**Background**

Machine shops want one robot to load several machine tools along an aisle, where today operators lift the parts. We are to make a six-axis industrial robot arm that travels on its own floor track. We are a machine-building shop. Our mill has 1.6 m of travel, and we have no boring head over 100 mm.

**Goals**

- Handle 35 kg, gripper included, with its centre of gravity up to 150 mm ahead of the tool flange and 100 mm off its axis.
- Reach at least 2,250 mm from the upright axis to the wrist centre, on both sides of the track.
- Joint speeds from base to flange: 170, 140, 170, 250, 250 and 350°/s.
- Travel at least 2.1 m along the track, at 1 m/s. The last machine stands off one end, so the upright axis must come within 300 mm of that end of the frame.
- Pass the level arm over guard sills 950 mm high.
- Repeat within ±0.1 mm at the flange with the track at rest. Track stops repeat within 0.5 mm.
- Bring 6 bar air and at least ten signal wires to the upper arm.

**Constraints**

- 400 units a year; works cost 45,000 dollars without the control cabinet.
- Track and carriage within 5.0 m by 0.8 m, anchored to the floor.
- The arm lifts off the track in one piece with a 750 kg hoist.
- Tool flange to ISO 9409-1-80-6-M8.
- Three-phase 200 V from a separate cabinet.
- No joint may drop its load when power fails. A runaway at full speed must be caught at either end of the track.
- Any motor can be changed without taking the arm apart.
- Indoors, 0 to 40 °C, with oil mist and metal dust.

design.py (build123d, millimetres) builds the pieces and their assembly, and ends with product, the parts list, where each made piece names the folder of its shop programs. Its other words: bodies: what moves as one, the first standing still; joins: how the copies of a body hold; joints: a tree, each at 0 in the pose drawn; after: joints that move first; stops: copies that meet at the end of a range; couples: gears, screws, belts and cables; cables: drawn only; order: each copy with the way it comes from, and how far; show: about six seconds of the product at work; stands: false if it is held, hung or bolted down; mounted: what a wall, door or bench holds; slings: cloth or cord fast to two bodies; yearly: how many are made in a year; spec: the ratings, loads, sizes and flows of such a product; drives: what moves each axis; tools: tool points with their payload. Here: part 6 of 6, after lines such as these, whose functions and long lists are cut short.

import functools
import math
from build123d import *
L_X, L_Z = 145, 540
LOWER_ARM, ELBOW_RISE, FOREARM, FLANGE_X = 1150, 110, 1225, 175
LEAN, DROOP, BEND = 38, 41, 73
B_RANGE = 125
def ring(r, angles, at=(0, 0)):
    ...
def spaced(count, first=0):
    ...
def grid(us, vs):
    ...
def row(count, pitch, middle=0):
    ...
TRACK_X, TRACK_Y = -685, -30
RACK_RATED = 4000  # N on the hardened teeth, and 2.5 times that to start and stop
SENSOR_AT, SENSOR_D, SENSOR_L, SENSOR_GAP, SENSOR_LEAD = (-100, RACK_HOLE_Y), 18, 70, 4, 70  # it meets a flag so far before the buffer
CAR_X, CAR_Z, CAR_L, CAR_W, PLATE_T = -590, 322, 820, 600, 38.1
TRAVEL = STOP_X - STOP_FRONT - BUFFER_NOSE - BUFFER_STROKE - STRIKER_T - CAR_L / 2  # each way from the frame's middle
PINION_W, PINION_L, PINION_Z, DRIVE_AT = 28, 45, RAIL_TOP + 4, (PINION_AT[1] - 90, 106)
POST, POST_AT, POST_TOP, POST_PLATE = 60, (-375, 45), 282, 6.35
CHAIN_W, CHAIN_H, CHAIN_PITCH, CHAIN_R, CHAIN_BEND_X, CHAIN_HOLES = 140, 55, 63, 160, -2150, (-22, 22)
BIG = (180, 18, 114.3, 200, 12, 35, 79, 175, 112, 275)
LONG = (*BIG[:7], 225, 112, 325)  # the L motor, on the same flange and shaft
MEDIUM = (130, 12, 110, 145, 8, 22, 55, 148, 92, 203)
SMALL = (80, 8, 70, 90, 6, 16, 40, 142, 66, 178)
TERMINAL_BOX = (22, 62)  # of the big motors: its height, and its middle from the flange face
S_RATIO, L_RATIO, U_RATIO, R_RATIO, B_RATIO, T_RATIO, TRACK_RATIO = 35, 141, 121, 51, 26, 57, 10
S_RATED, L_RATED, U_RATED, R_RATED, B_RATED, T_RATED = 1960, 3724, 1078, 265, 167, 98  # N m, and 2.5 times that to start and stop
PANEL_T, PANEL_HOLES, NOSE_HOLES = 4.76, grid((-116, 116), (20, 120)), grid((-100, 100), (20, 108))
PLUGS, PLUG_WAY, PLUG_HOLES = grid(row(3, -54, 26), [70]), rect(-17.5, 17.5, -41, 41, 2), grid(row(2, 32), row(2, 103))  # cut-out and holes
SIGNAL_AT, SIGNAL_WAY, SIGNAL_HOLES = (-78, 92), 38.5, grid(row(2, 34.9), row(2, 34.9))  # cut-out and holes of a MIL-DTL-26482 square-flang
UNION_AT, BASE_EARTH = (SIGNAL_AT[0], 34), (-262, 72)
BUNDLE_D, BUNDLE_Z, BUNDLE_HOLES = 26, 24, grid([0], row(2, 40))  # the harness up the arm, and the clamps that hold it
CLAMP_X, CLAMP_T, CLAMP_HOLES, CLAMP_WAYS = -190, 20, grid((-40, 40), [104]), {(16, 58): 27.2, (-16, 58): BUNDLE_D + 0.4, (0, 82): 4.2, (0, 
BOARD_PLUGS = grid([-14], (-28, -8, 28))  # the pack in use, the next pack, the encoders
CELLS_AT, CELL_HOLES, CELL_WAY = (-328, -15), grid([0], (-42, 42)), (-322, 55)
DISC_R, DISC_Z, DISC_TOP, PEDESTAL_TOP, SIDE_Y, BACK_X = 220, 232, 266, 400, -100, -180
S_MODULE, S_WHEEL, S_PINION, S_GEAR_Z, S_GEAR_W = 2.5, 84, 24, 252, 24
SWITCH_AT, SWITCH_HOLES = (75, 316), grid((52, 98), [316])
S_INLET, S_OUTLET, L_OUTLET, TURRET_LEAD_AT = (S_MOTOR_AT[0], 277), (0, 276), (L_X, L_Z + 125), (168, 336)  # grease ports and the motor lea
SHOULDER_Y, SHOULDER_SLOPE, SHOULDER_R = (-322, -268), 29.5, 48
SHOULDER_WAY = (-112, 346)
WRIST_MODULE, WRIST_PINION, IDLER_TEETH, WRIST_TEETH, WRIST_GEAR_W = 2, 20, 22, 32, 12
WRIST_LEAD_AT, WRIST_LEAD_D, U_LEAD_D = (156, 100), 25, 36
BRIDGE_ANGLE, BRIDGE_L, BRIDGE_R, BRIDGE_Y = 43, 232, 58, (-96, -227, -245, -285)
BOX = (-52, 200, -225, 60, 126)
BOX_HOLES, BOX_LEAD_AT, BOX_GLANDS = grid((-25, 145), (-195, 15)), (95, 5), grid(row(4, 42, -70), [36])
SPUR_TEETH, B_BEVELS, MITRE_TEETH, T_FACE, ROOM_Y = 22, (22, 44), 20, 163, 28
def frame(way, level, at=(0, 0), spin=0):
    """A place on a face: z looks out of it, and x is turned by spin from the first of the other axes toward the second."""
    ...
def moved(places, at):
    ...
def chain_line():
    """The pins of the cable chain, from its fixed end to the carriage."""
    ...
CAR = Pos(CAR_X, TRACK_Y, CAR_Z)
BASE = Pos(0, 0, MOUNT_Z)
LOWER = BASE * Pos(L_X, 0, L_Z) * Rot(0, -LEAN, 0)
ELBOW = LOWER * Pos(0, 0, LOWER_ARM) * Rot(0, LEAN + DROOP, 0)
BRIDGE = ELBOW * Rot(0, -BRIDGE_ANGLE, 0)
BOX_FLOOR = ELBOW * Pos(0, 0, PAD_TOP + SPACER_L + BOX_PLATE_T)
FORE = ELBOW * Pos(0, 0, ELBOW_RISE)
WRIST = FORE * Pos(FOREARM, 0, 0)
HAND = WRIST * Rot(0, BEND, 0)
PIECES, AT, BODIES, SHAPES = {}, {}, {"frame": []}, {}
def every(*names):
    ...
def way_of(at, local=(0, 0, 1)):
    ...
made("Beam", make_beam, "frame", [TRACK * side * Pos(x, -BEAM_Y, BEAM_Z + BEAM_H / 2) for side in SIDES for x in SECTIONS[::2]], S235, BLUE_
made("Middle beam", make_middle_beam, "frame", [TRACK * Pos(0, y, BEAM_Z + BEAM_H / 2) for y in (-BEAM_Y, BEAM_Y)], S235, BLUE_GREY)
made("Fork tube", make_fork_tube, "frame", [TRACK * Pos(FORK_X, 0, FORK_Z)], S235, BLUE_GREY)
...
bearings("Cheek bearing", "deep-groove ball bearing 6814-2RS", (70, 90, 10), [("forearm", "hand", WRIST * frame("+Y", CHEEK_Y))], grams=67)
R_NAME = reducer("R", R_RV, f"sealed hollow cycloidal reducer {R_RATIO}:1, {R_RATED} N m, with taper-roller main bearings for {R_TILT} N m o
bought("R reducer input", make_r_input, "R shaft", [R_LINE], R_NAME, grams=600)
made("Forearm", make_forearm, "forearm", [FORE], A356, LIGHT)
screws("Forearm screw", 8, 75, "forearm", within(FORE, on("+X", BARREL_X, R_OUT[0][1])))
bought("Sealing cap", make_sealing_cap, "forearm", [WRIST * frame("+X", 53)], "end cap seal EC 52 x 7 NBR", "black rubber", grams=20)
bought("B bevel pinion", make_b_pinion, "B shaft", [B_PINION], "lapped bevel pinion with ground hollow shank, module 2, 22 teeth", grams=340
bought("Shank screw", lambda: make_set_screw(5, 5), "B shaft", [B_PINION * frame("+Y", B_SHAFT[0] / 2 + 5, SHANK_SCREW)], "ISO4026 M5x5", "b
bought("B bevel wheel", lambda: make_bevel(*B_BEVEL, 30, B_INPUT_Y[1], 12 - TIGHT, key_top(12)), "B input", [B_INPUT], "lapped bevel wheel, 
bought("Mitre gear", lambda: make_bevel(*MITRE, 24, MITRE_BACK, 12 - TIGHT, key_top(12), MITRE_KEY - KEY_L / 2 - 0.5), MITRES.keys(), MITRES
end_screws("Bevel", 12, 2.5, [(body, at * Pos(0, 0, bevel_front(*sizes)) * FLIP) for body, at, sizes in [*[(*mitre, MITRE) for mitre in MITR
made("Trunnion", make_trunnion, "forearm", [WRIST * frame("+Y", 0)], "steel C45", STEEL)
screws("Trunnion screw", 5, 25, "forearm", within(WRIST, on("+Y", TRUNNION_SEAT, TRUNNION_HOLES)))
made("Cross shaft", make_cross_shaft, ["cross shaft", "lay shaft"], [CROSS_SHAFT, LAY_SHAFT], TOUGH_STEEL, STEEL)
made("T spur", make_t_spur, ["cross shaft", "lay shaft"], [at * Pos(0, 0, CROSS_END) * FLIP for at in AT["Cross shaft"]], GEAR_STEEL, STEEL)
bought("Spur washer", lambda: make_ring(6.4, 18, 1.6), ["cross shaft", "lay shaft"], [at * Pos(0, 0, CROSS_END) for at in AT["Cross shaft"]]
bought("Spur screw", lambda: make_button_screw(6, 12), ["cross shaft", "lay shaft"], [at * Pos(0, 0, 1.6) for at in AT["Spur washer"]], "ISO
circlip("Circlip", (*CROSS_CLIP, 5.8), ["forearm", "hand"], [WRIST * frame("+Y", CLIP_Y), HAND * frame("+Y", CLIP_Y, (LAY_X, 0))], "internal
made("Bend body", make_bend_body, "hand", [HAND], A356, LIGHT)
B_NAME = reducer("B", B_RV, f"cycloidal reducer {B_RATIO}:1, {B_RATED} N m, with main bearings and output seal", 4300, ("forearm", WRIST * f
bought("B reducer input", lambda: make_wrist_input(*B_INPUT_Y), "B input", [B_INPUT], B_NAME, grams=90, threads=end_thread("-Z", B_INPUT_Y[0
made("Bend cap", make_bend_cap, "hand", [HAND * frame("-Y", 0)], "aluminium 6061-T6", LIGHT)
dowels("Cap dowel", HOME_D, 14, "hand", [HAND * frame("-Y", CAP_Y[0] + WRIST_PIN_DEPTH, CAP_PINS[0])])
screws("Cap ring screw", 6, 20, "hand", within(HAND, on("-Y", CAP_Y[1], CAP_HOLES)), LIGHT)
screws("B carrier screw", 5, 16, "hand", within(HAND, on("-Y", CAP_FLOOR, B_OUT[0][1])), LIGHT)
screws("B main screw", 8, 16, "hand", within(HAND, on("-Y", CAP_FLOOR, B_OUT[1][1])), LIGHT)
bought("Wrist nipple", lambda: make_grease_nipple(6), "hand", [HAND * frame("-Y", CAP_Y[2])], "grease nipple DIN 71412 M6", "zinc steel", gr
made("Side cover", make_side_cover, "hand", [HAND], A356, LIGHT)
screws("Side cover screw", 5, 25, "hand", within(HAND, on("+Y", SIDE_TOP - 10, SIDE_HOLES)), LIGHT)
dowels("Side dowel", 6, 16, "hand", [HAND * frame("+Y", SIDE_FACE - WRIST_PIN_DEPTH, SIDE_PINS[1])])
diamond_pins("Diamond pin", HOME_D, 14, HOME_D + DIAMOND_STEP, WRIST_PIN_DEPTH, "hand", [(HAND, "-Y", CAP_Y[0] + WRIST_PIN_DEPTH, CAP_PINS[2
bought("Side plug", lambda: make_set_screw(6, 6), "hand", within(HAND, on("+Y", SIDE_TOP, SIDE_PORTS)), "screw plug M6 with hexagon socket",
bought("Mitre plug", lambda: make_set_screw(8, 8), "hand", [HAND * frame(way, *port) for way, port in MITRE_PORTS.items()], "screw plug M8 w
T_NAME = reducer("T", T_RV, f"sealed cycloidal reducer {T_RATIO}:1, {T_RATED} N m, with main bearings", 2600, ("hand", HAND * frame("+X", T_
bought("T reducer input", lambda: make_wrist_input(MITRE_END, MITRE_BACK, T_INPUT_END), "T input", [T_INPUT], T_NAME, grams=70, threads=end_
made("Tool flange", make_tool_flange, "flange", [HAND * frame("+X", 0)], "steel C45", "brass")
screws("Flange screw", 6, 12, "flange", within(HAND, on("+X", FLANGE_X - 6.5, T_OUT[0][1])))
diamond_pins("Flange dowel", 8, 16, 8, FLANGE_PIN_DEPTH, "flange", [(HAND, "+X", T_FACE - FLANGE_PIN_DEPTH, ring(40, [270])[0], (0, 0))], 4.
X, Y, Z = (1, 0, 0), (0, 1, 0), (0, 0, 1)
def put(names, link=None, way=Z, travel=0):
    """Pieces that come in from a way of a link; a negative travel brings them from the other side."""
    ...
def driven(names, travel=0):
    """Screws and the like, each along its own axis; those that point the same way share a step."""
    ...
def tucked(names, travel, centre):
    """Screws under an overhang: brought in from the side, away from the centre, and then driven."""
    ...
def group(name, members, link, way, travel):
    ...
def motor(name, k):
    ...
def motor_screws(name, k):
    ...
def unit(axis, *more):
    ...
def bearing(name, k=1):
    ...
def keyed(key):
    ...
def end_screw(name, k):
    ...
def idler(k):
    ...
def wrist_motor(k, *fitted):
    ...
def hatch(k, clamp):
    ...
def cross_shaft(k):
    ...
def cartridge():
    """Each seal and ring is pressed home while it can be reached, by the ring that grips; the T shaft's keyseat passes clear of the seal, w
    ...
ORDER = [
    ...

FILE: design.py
    *group("upper arm", [
        *put("Elbow housing"), *put("U oil seal", ELBOW, Y, -40), *put(unit("U"), ELBOW, Y, -40), *driven("U case screw"), *driven(["Plate dowel", "Plate diamond pin", "U grommet", "Lead grommet-2", "Grease nipple-5", "Grease plug-4", "Wall plug"], 30),
        *group("R shaft", [*put("R shaft"), *put(bearing("R bearing"), FORE, X, -40), *keyed("Low key-1"), *keyed("Low key-2"), *put("R wheel", FORE, X, -30), *put("Wave washer", FORE, X, -30)], FORE, X, -620), *idler(1),
        *group("R reducer", [*put(unit("R", "R reducer input")), *put(bearing("B middle bearing"), FORE, X, 60)], FORE, X, 70), *driven("R case screw", 100),
        *group("B shaft", [*put("B shaft"), *put(bearing("B rear bearing"), FORE, X, -40), *keyed("Low key-3"), *put("B wheel", FORE, X, -30)], FORE, X, -660), *idler(2),
        *keyed("Low key-4"), *put("B coupling", FORE, X, 60), *driven("B coupling screw", 20),
        *group("forearm", [*put("Forearm"), *driven("Grease plug-5", 20)], FORE, X, 100), *tucked("Forearm screw", 80, FORE),
        *group("cartridge", cartridge(), FORE, X, 1320), *driven("Retainer screw", 30), *put("Sealing cap", FORE, X, 20),
        *put("Motor plate", FORE, X, -30), *driven("Motor plate screw"), *driven(["Plate grommet", "Earth lug-4"], 30), *driven("Earth screw-4"),
        *wrist_motor(3, *put("Coupling", FORE, X, 50), *driven("Coupling screw")), *wrist_motor(2, *put("Motor pinion-2", FORE, X, 50), *end_screw("Motor pinion", 2)),
        *wrist_motor(1, *put("Motor pinion-1", FORE, X, 50), *end_screw("Motor pinion", 1)),
        *group("U motor", [*put(motor("U motor", 1)), *put("U input gear", ELBOW, Y, -70), *driven("U gear screw"), *put(bearing("U bearing"), ELBOW, Y, -80)], ELBOW, Y, 340), *motor_screws("U motor", 1),
        *put("Bend body", HAND, X, 200), *put("Trunnion", WRIST, Y, 50), *driven("Trunnion screw", 50), *put("Cheek seal", WRIST, Y, 40), *put(bearing("Cheek bearing"), WRIST, Y, 30), *cross_shaft(1), *cross_shaft(2),
        *driven(["Side dowel", "Cap dowel", "Diamond pin", "Mitre plug"], 30), *group("side cover", [*put("Side cover"), *idler(3), *driven("Side plug", 20)], WRIST, Y, 40), *driven("Side cover screw"),
        *group("B reducer", [*put(unit("B", "B reducer input")), *put("B bevel wheel", WRIST, Y, 30), *end_screw("Bevel", 5)], WRIST, Y, -90), *driven("B case screw", 70),
        *put("Bend cap", WRIST, Y, -20), *driven("Cap ring screw"), *driven("B carrier screw"), *driven("B main screw"), *driven("Wrist nipple", 20),
        *group("T reducer", [*put(unit("T", "T reducer input")), *put("Mitre gear-4", HAND, X, -30), *end_screw("Bevel", 4)], HAND, X, 60), *driven("T case screw"), *put("Flange dowel", HAND, X, 20), *put("Tool flange", HAND, X, 20), *driven("Flange screw")], ELBOW, Y, 60),
    *driven("U carrier screw", 100), *group("shoulder cover", [*put("Shoulder cover"), *driven("Shoulder grommet", 30)], BASE, Y, -170), *tucked("Shoulder screw", 125, BASE * Pos(-1500, 0, 700)), *put("Rear guard", BASE, X, -30), *driven("Guard screw"),
    *put("Motor shroud", ELBOW, Y, 220), *driven("Shroud screw", 120), *put("Motor cover", ELBOW, X, -200), *driven("Motor cover screw"),
    *group("elbow duct", [*put("Elbow duct"), *put("Bundle clamp-2", ELBOW, Y, -40), *driven(every("Bundle screw")[2:4])], ELBOW, Y, -170),
    *driven("Duct screw", 170), *driven("Duct grommet-1", 170), *hatch(2, 3), *put("Elbow cover", ELBOW, Y, -30), *driven("Elbow cover screw", 60),
    *put("Spacer", ELBOW, Z, 20), *group("box plate", [*put("Box plate"), *put("Hose bar", ELBOW, X, 30)], ELBOW, Z, 30), *driven("Box plate screw"),
    *put("Junction box", ELBOW, Z, 20), *driven("Box screw", 140), *driven("Lead grommet-3", 140), *put("Box lid", ELBOW, Z, 20), *driven("Lid clamp", 30),
]

# Fillet and butt welds (MAG; the hose bar TIG), and press fits.
# The bevel gears go on at 120 C, and their end screws draw them up to the shoulder; the R and B wheels are pressed onto their bare shafts on the bench
# The track pinion and the motors' pinions slide onto their keys by hand, and their end screws clamp them against the shoulder
# The end screws are tightened to 2 N m (M4), 5 N m (M5) and 80 N m (M12)
# Screws go in with threadlocker, those that reach a grease room with thread sealant; liquid gasket closes the faces of motors, reducers and covers; none is listed
WELDS = [*[(f"Beam-{k + 1}", f"Middle beam-{k // 2 + 1}") for k in range(4)], *[("Fork tube-1", beam) for beam in every("Middle beam")],
         *[(f"Cross member-{k + 1}", beam) for k, beams in enumerate((("Beam-1", "Beam-4"),) * 2 + (("Middle beam-1", "Middle beam-2"),) + (("Beam-2", "Beam-3"),) * 2) for beam in beams],
         *[(f"Tray-{k + 1}", f"Cross member-{2 * k + n + 1}") for k in range(2) for n in range(3)], *[("Tray end-1", other) for other in ("Tray-1", "Cross member-1", "Beam-1", "Beam-4")],
         *zip(every("Foot"), FOOTED := ["Beam-1", "Middle beam-1", "Middle beam-1", "Beam-2", "Beam-4", "Middle beam-2", "Middle beam-2", "Beam-3"]),
         *[(f"Foot gusset-{k + 1}", other) for k in range(16) for other in (f"Foot-{k // 2 + 1}", {2: "Beam-1", 11: "Beam-4"}.get(k, FOOTED[k // 2]))],
         *[(f"Rail pad-{k + 1}", other) for k in range(2) for other in (f"Beam-{2 * k + 1}", f"Middle beam-{k + 1}", f"Beam-{2 * k + 2}", f"Rear rail pad-{k + 1}", f"Front rail pad-{k + 1}")],
         *zip(every("Rear rail pad", "Front rail pad"), ("Beam-1", "Beam-3", "Beam-2", "Beam-4")),
         *[(copy, "Carriage plate-1") for copy in every("Carriage skirt", "Carriage rib", "Rib pad", "Leg pad", "Gearbox lug", "Striker", "Riser leg", "Chain post")], ("Chain plate-1", "Chain post-1"), *zip(every("Leg pad"), ("Riser leg-3", "Riser leg-4")),
         *[(f"Riser tie-{k + 1}", f"Riser leg-{n}") for k, legs in enumerate(((1, 3), (2, 4), (1, 2), (3, 4))) for n in legs],
         *[("Riser deck-1", f"Riser leg-{n}") for n in (1, 2)], *[("Riser plate-1", copy) for copy in ("Riser leg-3", "Riser leg-4", *every("Riser gusset", "Riser nose"))],
         ("Riser gusset-1", "Riser leg-3"), ("Riser gusset-2", "Riser leg-4"), *[("Riser nose-1", copy) for copy in every("Riser gusset")], ("Hose bar-1", "Box plate-1")]
PRESSES = [*zip(every("Stop dowel"), every("Stop block")), *[(pin, "Carriage plate-1") for pin in every("Block dowel")], *[(pin, "Riser plate-1") for pin in every("Base dowel")],
           ("Cable tube-1", "Base-1"), ("S oil seal-1", "Turret-1"), ("R wheel-1", "R shaft-1"), ("B wheel-1", "B shaft-1"),
           ("B bevel wheel-1", "B reducer input-1"), ("Sealing cap-1", "Forearm-1"), ("Flange dowel-1", "T reducer carrier-1"),
           *zip(every("Mitre gear"), ("T shaft-1", "Cross shaft-1", "Cross shaft-2", "T reducer input-1")), *[(pin, "Elbow housing-1") for pin in every("Plate dowel", "Plate diamond pin")],
           *zip(every("Idler pin", "U oil seal", "B oil seal", "T oil seal", "Cheek seal"), ("Elbow housing-1", "Elbow housing-1", "Side cover-1", "Elbow housing-1", "Bearing sleeve-1", "B bevel pinion-1", "Bend body-1")),
           *[(pin, "Bend body-1") for pin in every("Side dowel", "Cap dowel", "Diamond pin")],
           *zip(every("Tube grommet", "Turret grommet", "Shoulder grommet", "Duct grommet", "Plate grommet", "U grommet", "Lead grommet"),
                ("Cable tube-1", "Cable tube-1", "Turret-1", "Shoulder cover-1", "Elbow duct-1", "Turret-1", "Motor plate-1", "Elbow housing-1", "Base-1", "Elbow housing-1", "Box plate-1")),
           *zip(every("R bearing inner", "B rear bearing inner", "U bearing inner", "S bearing inner", "B front bearing inner", "T middle bearing inner", "Cheek bearing inner", "Idler bearing inner", "Cross bearing inner", "Spur bearing inner"),
                every("R shaft", "B shaft", "U input gear", "S pinion", "B bevel pinion", "B bevel pinion", "T shaft", "Trunnion", "Idler pin", "Cross shaft", "Cross shaft")),
           *zip(every("R bearing outer", "B middle bearing outer", "Cheek bearing outer", "Idler bearing outer", "Spur bearing outer"), every("Elbow housing", "R reducer input", "Bend body", "Idler gear", "Trunnion", "Bend body")),
           ("T front bearing outer-1", "B bevel pinion-1")]


def hinge(name, body, at, moves=None, travel=None):
    return {"name": name, "type": "hinge", "on": body, "moves": moves or name, "at": list(at.position), "axis": list(way_of(at)), **({"range": travel} if travel else {})}


def couple(follows, drive, ratio, *between, **more):
    return {"follows": follows, "drive": drive, "ratio": ratio, "between": list(between), **more}


def drive(joint, name, k, torque, ratio, borne, speed, efficiency=0.8, **more):
    """What the motor gives through its gearing, or what that gearing bears if this is less."""
    rated = min(round(torque * ratio * efficiency), borne)
    return {"joint": joint, "by": [f"{name} stator-{k}", f"{name} rotor-{k}"], "rated": rated, "peak": round(2.5 * rated), "speed": speed, "brake": True, **more}


def led(route, offset=(0, 0)):
    """One cable of a bundle: route has body, link, point and direction; the cable keeps its offset round each bend."""
    out, side, before = [], None, None
    for body, link, at, way in route:
        way = way_of(link, way).normalized()
        side = way.cross(Vector(Z)).normalized() if side is None else side if before.cross(way).length < 1e-6 else side.rotate(Axis((0, 0, 0), before.cross(way)), before.get_angle(way))
        out.append([body, list((link * Pos(*at)).position + side * offset[0] + way.cross(side) * offset[1]), list(way)])
        before = way
    return out


def cable(d, *parts, finish="black rubber"):
    return {"d": d, "finish": finish, "through": [at for part in parts for at in part]}


def ends(body, link, *points):
    return [[body, list((link * Pos(*at)).position), list(way_of(link, way).normalized())] for at, way in points]


def plugged(body, at, size, side):
    """Into the plug on a motor's encoder end."""
    return ends(body, at, ((size[0] / 2 + 2, side * size[0] * 0.08, -size[7] - size[0] * 0.2), (-1, 0, 0)))


def powered(body, at):
    """Into a big motor's terminal box."""
    return ends(body, at, ((BIG[0] / 2 + TERMINAL_BOX[0], 0, -TERMINAL_BOX[1]), (-1, 0, 0)))


def clamped(body, at):
    return [(body, at, (x, 0, BUNDLE_Z), X) for x in (-17, 17)]


def side_by_side(r, diameters):
    """The places of cables that lie round a bundle's core."""
    return ring(r, [360 * (sum(diameters[:k]) + d / 2) / sum(diameters) for k, d in enumerate(diameters)])


def lug(body):
    return ends(body, EARTHED[body], ((20, 0, 3.2), (-1, 0, 0)))


def socket(k, offset):
    y, z = moved([offset], [*PLUGS, SIGNAL_AT][k])[0]
    return ends("carriage", PANEL, ((18 - PANEL_T, y, z), X))


EARTH = "#7fb832 plastic"
BACK, RIGHT, DOWN = (-1, 0, 0), (0, -1, 0), (0, 0, -1)
UP_COVER = (math.cos(math.radians(SHOULDER_SLOPE)), 0, math.sin(math.radians(SHOULDER_SLOPE)))
TURRET_WAY, ARM_WAY, SWITCH_WAY, EARTH_WAY = ([("carriage", BASE, (x, *at), X) for x in (CLAMP_X - CLAMP_T - 2, CLAMP_X + 2)] for at in CLAMP_WAYS)
TO_TURRET = [*TURRET_WAY, ("carriage", BASE, (-62, 14, 55), X), ("carriage", BASE, (0, 14, 115), Z), ("turret", BASE, (0, 14, 285), Z), ("turret", BASE, (-52, 14, 336), BACK),
             ("turret", BASE, (-128, 20, 336), BACK), ("turret", BASE, (-184, 76, 336), Y), ("turret", BASE, (-184, 122, 336), Y), ("turret", BASE, (-138, *TURRET_LEAD_AT), X), ("turret", BASE, (-128, *TURRET_LEAD_AT), X)]

TO_ELBOW = [*ARM_WAY, ("carriage", BASE, (-62, -14, 55), X), ("carriage", BASE, (0, -14, 115), Z), ("turret", BASE, (0, -14, 285), Z), ("turret", BASE, (-54, -14, 338), BACK),
            *[("turret", BASE, (SHOULDER_WAY[0], y, SHOULDER_WAY[1]), RIGHT) for y in (-76, -120)], ("turret", BASE, (-124, -225, 366), (0, -1, 0.35)), ("turret", BASE, (-72, -295, 417), UP_COVER), ("turret", BASE, (105, -294, 517), UP_COVER),
            ("turret", BASE, (L_X, -252, L_Z), Y), ("lower arm", LOWER, (0, -208, 48), Z), ("lower arm", LOWER, (4, -208, 200), Z), ("lower arm", LOWER, (122, -200, 370), Z), *clamped("lower arm", BUNDLE_CLAMPS[0]),
            ("lower arm", LOWER, (122, -195, 750), Z), ("lower arm", LOWER, (0, -194, 950), Z), ("lower arm", LOWER, (0, -193, LOWER_ARM - 36), Z),
            ("elbow", BRIDGE, (0, -227, 0), RIGHT), ("elbow", BRIDGE, (36, -261, 0), X), *clamped("elbow", BUNDLE_CLAMPS[1]), ("elbow", BRIDGE, (BRIDGE_L - 46, -255, 0), X), ("elbow", BRIDGE, (BRIDGE_L, -208, 0), Y),
            ("elbow", BRIDGE, (BRIDGE_L, -55, 0), Y)]
TO_HATCH = [*TO_ELBOW, ("elbow", ELBOW, (172, 10, 168), Y), ("elbow", ELBOW, (173, 80, 172), Y), *clamped("elbow", BUNDLE_CLAMPS[2])]
TO_WRIST = [("elbow", ELBOW, (138, 136, 62), (-1, 0.35, 0)), ("elbow", ELBOW, (100, 150, 82), (-1, 0.25, 0.75)), ("elbow", ELBOW, (62, *WRIST_LEAD_AT), BACK), ("elbow", ELBOW, (-70, *WRIST_LEAD_AT), BACK)]
PINS = chain_line()
IN_CHAIN = [("frame", Pos(0, TRACK_Y + POST_AT[1], 0), (b.X, 0, b.Y), ((c - a).X, 0, (c - a).Y)) for a, b, c in zip(PINS, PINS[1:], PINS[2:]) if b.X < CHAIN_BEND_X + 70]
TO_CARRIAGE = [("frame", FEED, (-22, 0, CHAIN_H / 2), BACK), *IN_CHAIN, *[("carriage", CAR, (POST_AT[0] + x, POST_AT[1], POST_TOP + POST_PLATE + CHAIN_H / 2 - sag), X) for x, sag in ((-400, 4), (30, 0))]]
TO_TRACK = [*TO_CARRIAGE, ("carriage", CAR, (-275, -50, 300), RIGHT), ("carriage", CAR, (-380, DRIVE_AT[0], 275), BACK)]
TO_TURRET_LUG = [*EARTH_WAY, ("carriage", BASE, (-70, 0, 60), (1, 0, 0.6)), ("carriage", BASE, (-22, 0, 104), Z), ("turret", BASE, (-22, 0, 296), Z), ("turret", BASE, (-42, 0, 316), BACK),
                 ("turret", BASE, (-166, 0, 314), BACK), ("turret", BASE, (-188, 18, 302), (0, 1, -0.8))]
TO_SWITCH = [*SWITCH_WAY, ("carriage", BASE, (-50, 0, 34), X), ("carriage", BASE, (22, 0, 105), Z), ("turret", BASE, (22, 0, 295), Z), ("turret", BASE, (SWITCH_AT[0], -60, SWITCH_AT[1]), RIGHT),
             ("turret", BASE, (SWITCH_AT[0], SIDE_Y, SWITCH_AT[1]), RIGHT)]
BOX_WIRES, BOX_AIR = moved(grid([0], (-4, 3)), BOX_LEAD_AT)
CELL_LEAD, EARTH_LEAD = moved([(2, -3), (-2, 3)], CELL_WAY)
IN_ARM, IN_TURRET, IN_WRIST = side_by_side(9.4, (7, 5) * 4 + (6, 3)), ring(8, spaced(4)), side_by_side(6, (7, 5) * 3)
S_PLUG, L_PLUG, ARM_PLUG, SIGNAL_PLUG = range(4)
PAIRS = ((7, 1, ARM_PLUG, "black rubber"), (5, -1, SIGNAL_PLUG, "grey plastic"))  # the power and the encoder lead of U, R, B and T: diameter, side of the motor's plug, socket, finish
SIGNALS = grid(row(3, 10), row(3, 10))

# Supply. The cabinet is left out; it holds the seven amplifiers, the brake outputs and the two-channel stop circuit, whose contactors cut the motor rail.
#   Motor rail, 200 V three-phase from each amplifier, behind the cabinet's breaker: S and track 33 A (82 A peak) and L 41 A (101 A peak) on 4 mm2 ETFE cores, U 12 A (30 A) on 1.5 mm2, R, B and T 4.4 A (11 A) on 0.75 mm2.
#   Earth: a core in each motor cable, and a lead and screw of their own for frame, base, turret and elbow.
#   Brake rail, 24 V 4 A from the brake outputs: one pair in each motor cable.
#   Encoder rail, 5 V 1.2 A from the servo board, and 3.6 V from the battery board when that is off: a cable for each of the seven encoders.
#   Overtravel sensor: 24 V 20 mA, to the stop circuit. Position switch: 24 V 20 mA, to an input. User wires: 24 V 2 A, to the junction box.
#   Air, 6 bar: track connector, yellow hose, air unit, grey hose, union on the base, a tube in the harness, outlet on the junction box.
# From the left, the sockets take S, L, and U with R, B and T, four modules each. S and L: three of one 100 A contact, and one of 6 x 16 A for the brake.
#   The third: one of 3 x 40 A for U, and three of 8 x 16 A for the wrist's nine phases and the eight brake cores. Each earths its cables on its frame.
#   The round socket takes six encoders (42 contacts with their screens), the battery (2), the position switch (3) and 12 user wires. The track motor has a connector of its own, on the tray.
# The harness is held in the base, in the turret's wall, halfway up the lower arm, in the elbow duct and on the elbow's hatch; between these it lies loose and bowed, so that L twists 1.2 m of it and U 0.8 m.
# The cabinet's four leads, which run through the chain to the sockets, are left out with it, and so are the harness's sleeves
CABLES = [
    cable(11, socket(S_PLUG, (0, 0)), led(TO_TURRET, IN_TURRET[0]), ends("turret", BASE, ((-70, 245, 345), (0.3, 0.8, 0.5)), ((-46, 290, 420), Z)), powered("turret", S_MOTOR)),
    cable(11, socket(L_PLUG, (0, 0)), led(TO_TURRET, IN_TURRET[2]), ends("turret", BASE, ((-30, 215, 322), X), ((80, 230, 325), X), ((L_X, 160, 345), (0, -1, 0.3))), powered("turret", L_MOTOR)),
    cable(6, socket(SIGNAL_PLUG, SIGNALS[8]), led(TO_TURRET, IN_TURRET[1]), ends("turret", BASE, ((-92, 240, 400), Z), ((-88, 250, 520), Z), ((-62, 256, 580), (0.2, 0, 1))), plugged("turret", S_MOTOR, BIG, -1), finish="grey plastic"),
    cable(6, socket(SIGNAL_PLUG, SIGNALS[7]), led(TO_TURRET, IN_TURRET[3]), ends("turret", BASE, ((-30, 215, 345), X), ((70, 296, 345), X)), plugged("turret", L_MOTOR, LONG, -1), finish="grey plastic"),
    *[cable(d, socket(plug, SIGNALS[0]), led(TO_HATCH, IN_ARM[k]), ends("elbow", ELBOW, ((135, 92, 42 + 4 * side), (-1, -0.2, -0.2)), *[((88, y, 39.5 + 3 * side), Y) for y in (135, 215)], ((86, 300, 14 + 8 * side), Y), ((100, 350, 10 * side), Y)),
            plugged("elbow", U_MOTOR, MEDIUM, side), finish=finish) for k, (d, side, plug, finish) in enumerate(PAIRS)],
    *[cable(d, socket(plug, SIGNALS[n + 1]), led(TO_HATCH, IN_ARM[2 * n + k + 2]), led(TO_WRIST, IN_WRIST[2 * n + k]), ends("elbow", ELBOW, *[((x, y, z - 9 * k), to) for (x, y, z), to in way]), plugged("elbow", at, SMALL, side), finish=finish)
      for n, (at, way) in enumerate(((R_MOTOR, [((-170, 156, 135), BACK)]), (B_MOTOR, [((-170, 152, 66), BACK)]), (T_MOTOR, [((-110, 150, 165), Z), ((-125, 110, 200), RIGHT), ((-170, 30, 190), (-1, -0.6, -0.2))])))
      for k, (d, side, plug, finish) in enumerate(PAIRS)],
    cable(6, socket(SIGNAL_PLUG, SIGNALS[5]), led(TO_ELBOW, IN_ARM[8]), ends("elbow", ELBOW, ((135, -8, 168), BACK), ((*BOX_WIRES, 205), Z), ((*BOX_WIRES, 262), Z), ((BOX_WIRES[0], -45, 284), RIGHT)), finish="grey plastic"),
    cable(8, ends("carriage", PANEL, ((18 - PANEL_T, *UNION_AT), X)), led(TO_ELBOW), ends("elbow", ELBOW, ((135, 6, 164), BACK), ((*BOX_AIR, 205), Z)),
          ends("elbow", BOX_FLOOR, ((*BOX_AIR, 4), Z), ((140, 4, BOX_GLANDS[3][1]), (1, -0.2, 0)), ((BOX[1] - 2, *BOX_GLANDS[3]), X)), finish="#2f8fd8 plastic"),
    cable(4, socket(SIGNAL_PLUG, SIGNALS[4]), led(TO_SWITCH), finish="grey plastic"),

    cable(3, ends("carriage", AT["Battery pack"][0], ((18, -10, 26), X)), ends("carriage", AT["Battery board"][0], ((*BOARD_PLUGS[0], 9), DOWN)), finish="red plastic"),
    cable(3, socket(SIGNAL_PLUG, SIGNALS[6]), ends("carriage", BASE, ((-345, -30, 112), Y), ((*CELL_LEAD, 115), Z), ((*CELL_LEAD, 165), Z)), ends("carriage", AT["Battery board"][0], ((*BOARD_PLUGS[2], 9), DOWN)), finish="red plastic"),
    cable(4, socket(S_PLUG, (0, 34)), ends("carriage", BASE, ((*EARTH_LEAD, 118), Z), ((*EARTH_LEAD, 145), Z), ((-310, 65, 160), (1, 0.35, 0))), lug("carriage"), finish=EARTH),
    cable(4, ends("frame", FEED, ((0, -60, 16), RIGHT)), lug("frame"), finish=EARTH),
    cable(4, socket(L_PLUG, (0, -34)), led(TO_TURRET_LUG), lug("turret"), finish=EARTH),
    cable(3, socket(ARM_PLUG, (0, 34)), led(TO_HATCH, IN_ARM[9]), led(TO_WRIST), ends("elbow", ELBOW, ((-86, 160, 118), Z), ((-72, 148, 186), (0.3, -0.6, 0.75))), lug("elbow"), finish=EARTH),
    cable(4, led(TO_CARRIAGE, (-7, 0)), ends("carriage", CAR, ((-190, 90, 265), (1, 0.6, -0.9))), ends("carriage", SENSOR, ((0, 0, SENSOR_L + 40), DOWN), ((0, 0, SENSOR_L), DOWN)), finish="grey plastic"),
    cable(11, led(TO_TRACK, (24, 0)), ends("carriage", CAR, ((-450, DRIVE_AT[0], 272), BACK)), powered("carriage", TRACK_MOTOR)),
    cable(6, led(TO_TRACK, (5, 0)), ends("carriage", CAR, ((-470, DRIVE_AT[0] + 14, 275), BACK), ((-580, DRIVE_AT[0] + 14, 265), BACK)), plugged("carriage", TRACK_MOTOR, BIG, 1), finish="grey plastic"),
    cable(12, led(TO_CARRIAGE, (-24, 0)), ends("carriage", CAR, ((-230, -40, 300), (1, -1, -0.3)), ((-85, -170, 270), (0.3, -1, 0.2))), ends("carriage", AIR, ((-135, -10, 10), (0.2, -0.6, 1)), ((-84, -32, 36), X)), finish="#e0b830 plastic"),
    cable(14, ends("carriage", AIR, ((84, -32, 36), X), ((130, -40, -15), DOWN), ((260, -75, -225), (1, -0.1, -0.6)), ((450, -40, -285), (1, 0.5, 0)), ((560, 160, -270), Y)),
          ends("carriage", CAR, ((550, 170, 90), (-0.6, 0.8, 0.2)), ((390, 260, 160), (-1, 0.15, 0.6)), ((180, 275, 335), (-0.7, -0.2, 0.7)), ((100, 205, 382), (-0.4, -1, 0.1)), ((70, 20, 379), RIGHT), ((90, -42, 410), (0.6, -0.4, 0.7))),
          ends("carriage", PANEL, ((-50, *UNION_AT), X), ((-22 - PANEL_T, *UNION_AT), X)), finish="#4a4a50 plastic"),
]

product = {
    "name": "Motoman six-axis robot on a servo floor track",
    "yearly": 400,
    "pieces": PIECES,
    "bodies": BODIES,
    "joins": [*([*pair, "weld"] for pair in WELDS), *([*pair, "press"] for pair in PRESSES),
              *([*pair, "snap"] for pair in zip(every("Circlip", "B snap ring", "T circlip"), every("Trunnion", "Bend body", "B bevel pinion", "T shaft")))],
    "joints": [
        {"name": "track", "type": "slide", "on": "frame", "moves": "carriage", "at": list(CAR.position), "axis": list(X),
         "range": (TRACK_ENDS := row(2, 2 * TRAVEL, TRACK_X - CAR_X))},
        hinge("S", "carriage", BASE, "turret", [-180, 180]),
        hinge("L", "turret", LOWER * frame("+Y", 0), "lower arm", [LEAN - 90, LEAN + 135]),
        hinge("U", "lower arm", ELBOW * frame("-Y", 0), "elbow", [-3, 220]),  # as far as the box plate lets it
        hinge("R", "elbow", R_LINE, "forearm", [-360, 360]),
        {**hinge("B", "forearm", WRIST * frame("+Y", 0), "hand", [-B_RANGE - BEND, B_RANGE - BEND]), "after": {"U": 30}},
        hinge("T", "hand", HAND * frame("+X", T_FACE), "flange", [-360, 360]),
        hinge("track pinion", "carriage", TRACK_PINION), hinge("track rotor", "carriage", TRACK_MOTOR),
        hinge("S gear", "turret", S_GEAR), hinge("S rotor", "turret", S_SHAFT), hinge("L rotor", "turret", L_MOTOR), hinge("U rotor", "elbow", U_MOTOR),
        hinge("R shaft", "elbow", R_LINE), hinge("R idler", "elbow", R_IDLER), hinge("R rotor", "elbow", R_ROTOR),
        # The wrist is coupled: the B motor also turns with R, and the T motor with R and B. Each such shaft has one bearing axis; its sum is written as two hinges in series
        hinge("B input", "forearm", B_INPUT), hinge("B shaft", "forearm", B_LINE), hinge("B idler race", "elbow", B_IDLER), hinge("B idler", "B idler race", B_IDLER),
        hinge("B rotor race", "elbow", B_ROTOR), hinge("B rotor", "B rotor race", B_ROTOR),
        hinge("T input", "hand", T_INPUT), hinge("lay shaft", "hand", LAY_SHAFT), hinge("T idler", "hand", T_IDLER), hinge("cross shaft", "hand", CROSS_SHAFT), hinge("T shaft race", "forearm", T_LINE), hinge("T shaft", "T shaft race", T_LINE),
    ],
    "couples": [
        couple("track pinion", "track", math.degrees(1 / RACK_RADIUS), "Track pinion-1", "Rack-1"),
        couple("track rotor", "track pinion", TRACK_RATIO, "Gearbox input-1", "Gearbox output-1", unit=True),
        couple("S gear", "S", S_RATIO, "S reducer input-1", "S reducer carrier-1", unit=True),
        couple("S rotor", "S gear", S_STAGE, "S pinion-1", "S centre gear-1"),
        couple("L rotor", "L", -L_RATIO, "L input gear-1", "L reducer carrier-1", unit=True),
        couple("U rotor", "U", -U_RATIO, "U input gear-1", "U reducer carrier-1", unit=True),
        couple("R shaft", "R", R_RATIO, "R reducer input-1", "R reducer carrier-1", unit=True),
        couple("R idler", "R shaft", R_STAGE, "Idler gear-1", "R wheel-1"),
        couple("R rotor", "R idler", R_FIRST, "Motor pinion-1", "Idler gear-1"),
        couple("B input", "B", -B_RATIO, "B reducer input-1", "B reducer carrier-1", unit=True),
        couple("B shaft", "B input", -1 / B_TURN, "B bevel pinion-1", "B bevel wheel-1"),
        couple("B idler", "B shaft", B_STAGE, "Idler gear-2", "B wheel-1"),
        couple("B rotor", "B idler", B_FIRST, "Motor pinion-2", "Idler gear-2"),
        couple("B idler race", "R", B_STAGE, "Idler gear-2", "B wheel-1"),
        couple("B rotor race", "B idler race", B_FIRST, "Motor pinion-2", "Idler gear-2"),
        couple("T shaft race", "B", -1 / CROSS_TURN, "Mitre gear-1", "Mitre gear-2"),
        couple("T input", "T", T_RATIO, "T reducer input-1", "T reducer carrier-1", unit=True),
        couple("lay shaft", "T input", 1 / T_TURN, "Mitre gear-3", "Mitre gear-4"),
        couple("T idler", "lay shaft", 1 / LAY_TURN, "Idler gear-3", "T spur-2"),
        couple("cross shaft", "T idler", 1 / IDLER_TURN, "T spur-1", "Idler gear-3"),
        couple("T shaft", "cross shaft", -1 / CROSS_TURN, "Mitre gear-1", "Mitre gear-2"),
    ],
    "stops": [{"joint": "track", "at": at, "between": [f"Striker-{k + 1}", f"Buffer-{k + 1}"]} for k, at in enumerate(TRACK_ENDS)],
    "slings": [["Cable chain-1", "frame", "carriage"]],  # a chain of rigid links that rolls along the tray, long enough for the whole travel
    "drives": [
        drive("track", "Big motor", 1, 28.4, TRACK_RATIO * 1000 / RACK_RADIUS, RACK_RATED, 1000),
        drive("S", "Big motor", 2, 28.4, S_RATIO * S_WHEEL / S_PINION, S_RATED, 170),
        drive("L", "L motor", 1, 35, L_RATIO, L_RATED, 140),
        drive("U", "U motor", 1, 11.5, U_RATIO, U_RATED, 170),
        drive("R", "Wrist motor", 1, 2.39, R_RATIO * WRIST_TEETH / WRIST_PINION, R_RATED, 250),
        drive("B", "Wrist motor", 2, 2.39, B_RATIO * WRIST_TEETH / WRIST_PINION * B_BEVELS[1] / B_BEVELS[0], B_RATED, 250, 0.77, **{"with": "R"}),
        drive("T", "Wrist motor", 3, 2.39, T_RATIO, T_RATED, 350, 0.72, **{"with": "B"}),  # it turns with R as well as with B
    ],
    "tools": [{"on": "Tool flange-1", "at": list((HAND * Pos(FLANGE_X, 0, 0)).position), "payload_kg": 35}],
    "cables": CABLES,
    "order": ORDER,
    "show": [
        {"move": {"L": 55, "U": 75, "B": -20}, "seconds": 1.3},
        {"move": {"track": 800, "S": -80, "L": 80, "U": 100, "B": -35, "T": 90}, "seconds": 1.5},
        {"move": {"L": 45, "U": 90, "R": 90, "B": -110}, "seconds": 1},
        {"move": {"track": -500, "S": 105, "L": 75, "U": 95, "R": -60, "B": -30, "T": -180}, "seconds": 2},
        {"move": {"track": 0, "S": 0, "L": 0, "U": 0, "R": 0, "B": 0, "T": 0}, "seconds": 1.7},
    ],
    "stands": False,
    "mounted": every("Foot"),  # anchored to the floor, inside a fence whose gate opens the stop circuit
    "spec": {"volts": 200, "mates": [["Tool flange-1", "PCD 80"]], "grams": 577000 + 1000000},  # the arm's 577 kg, and an estimate of 1000 kg for track, carriage and riser
}
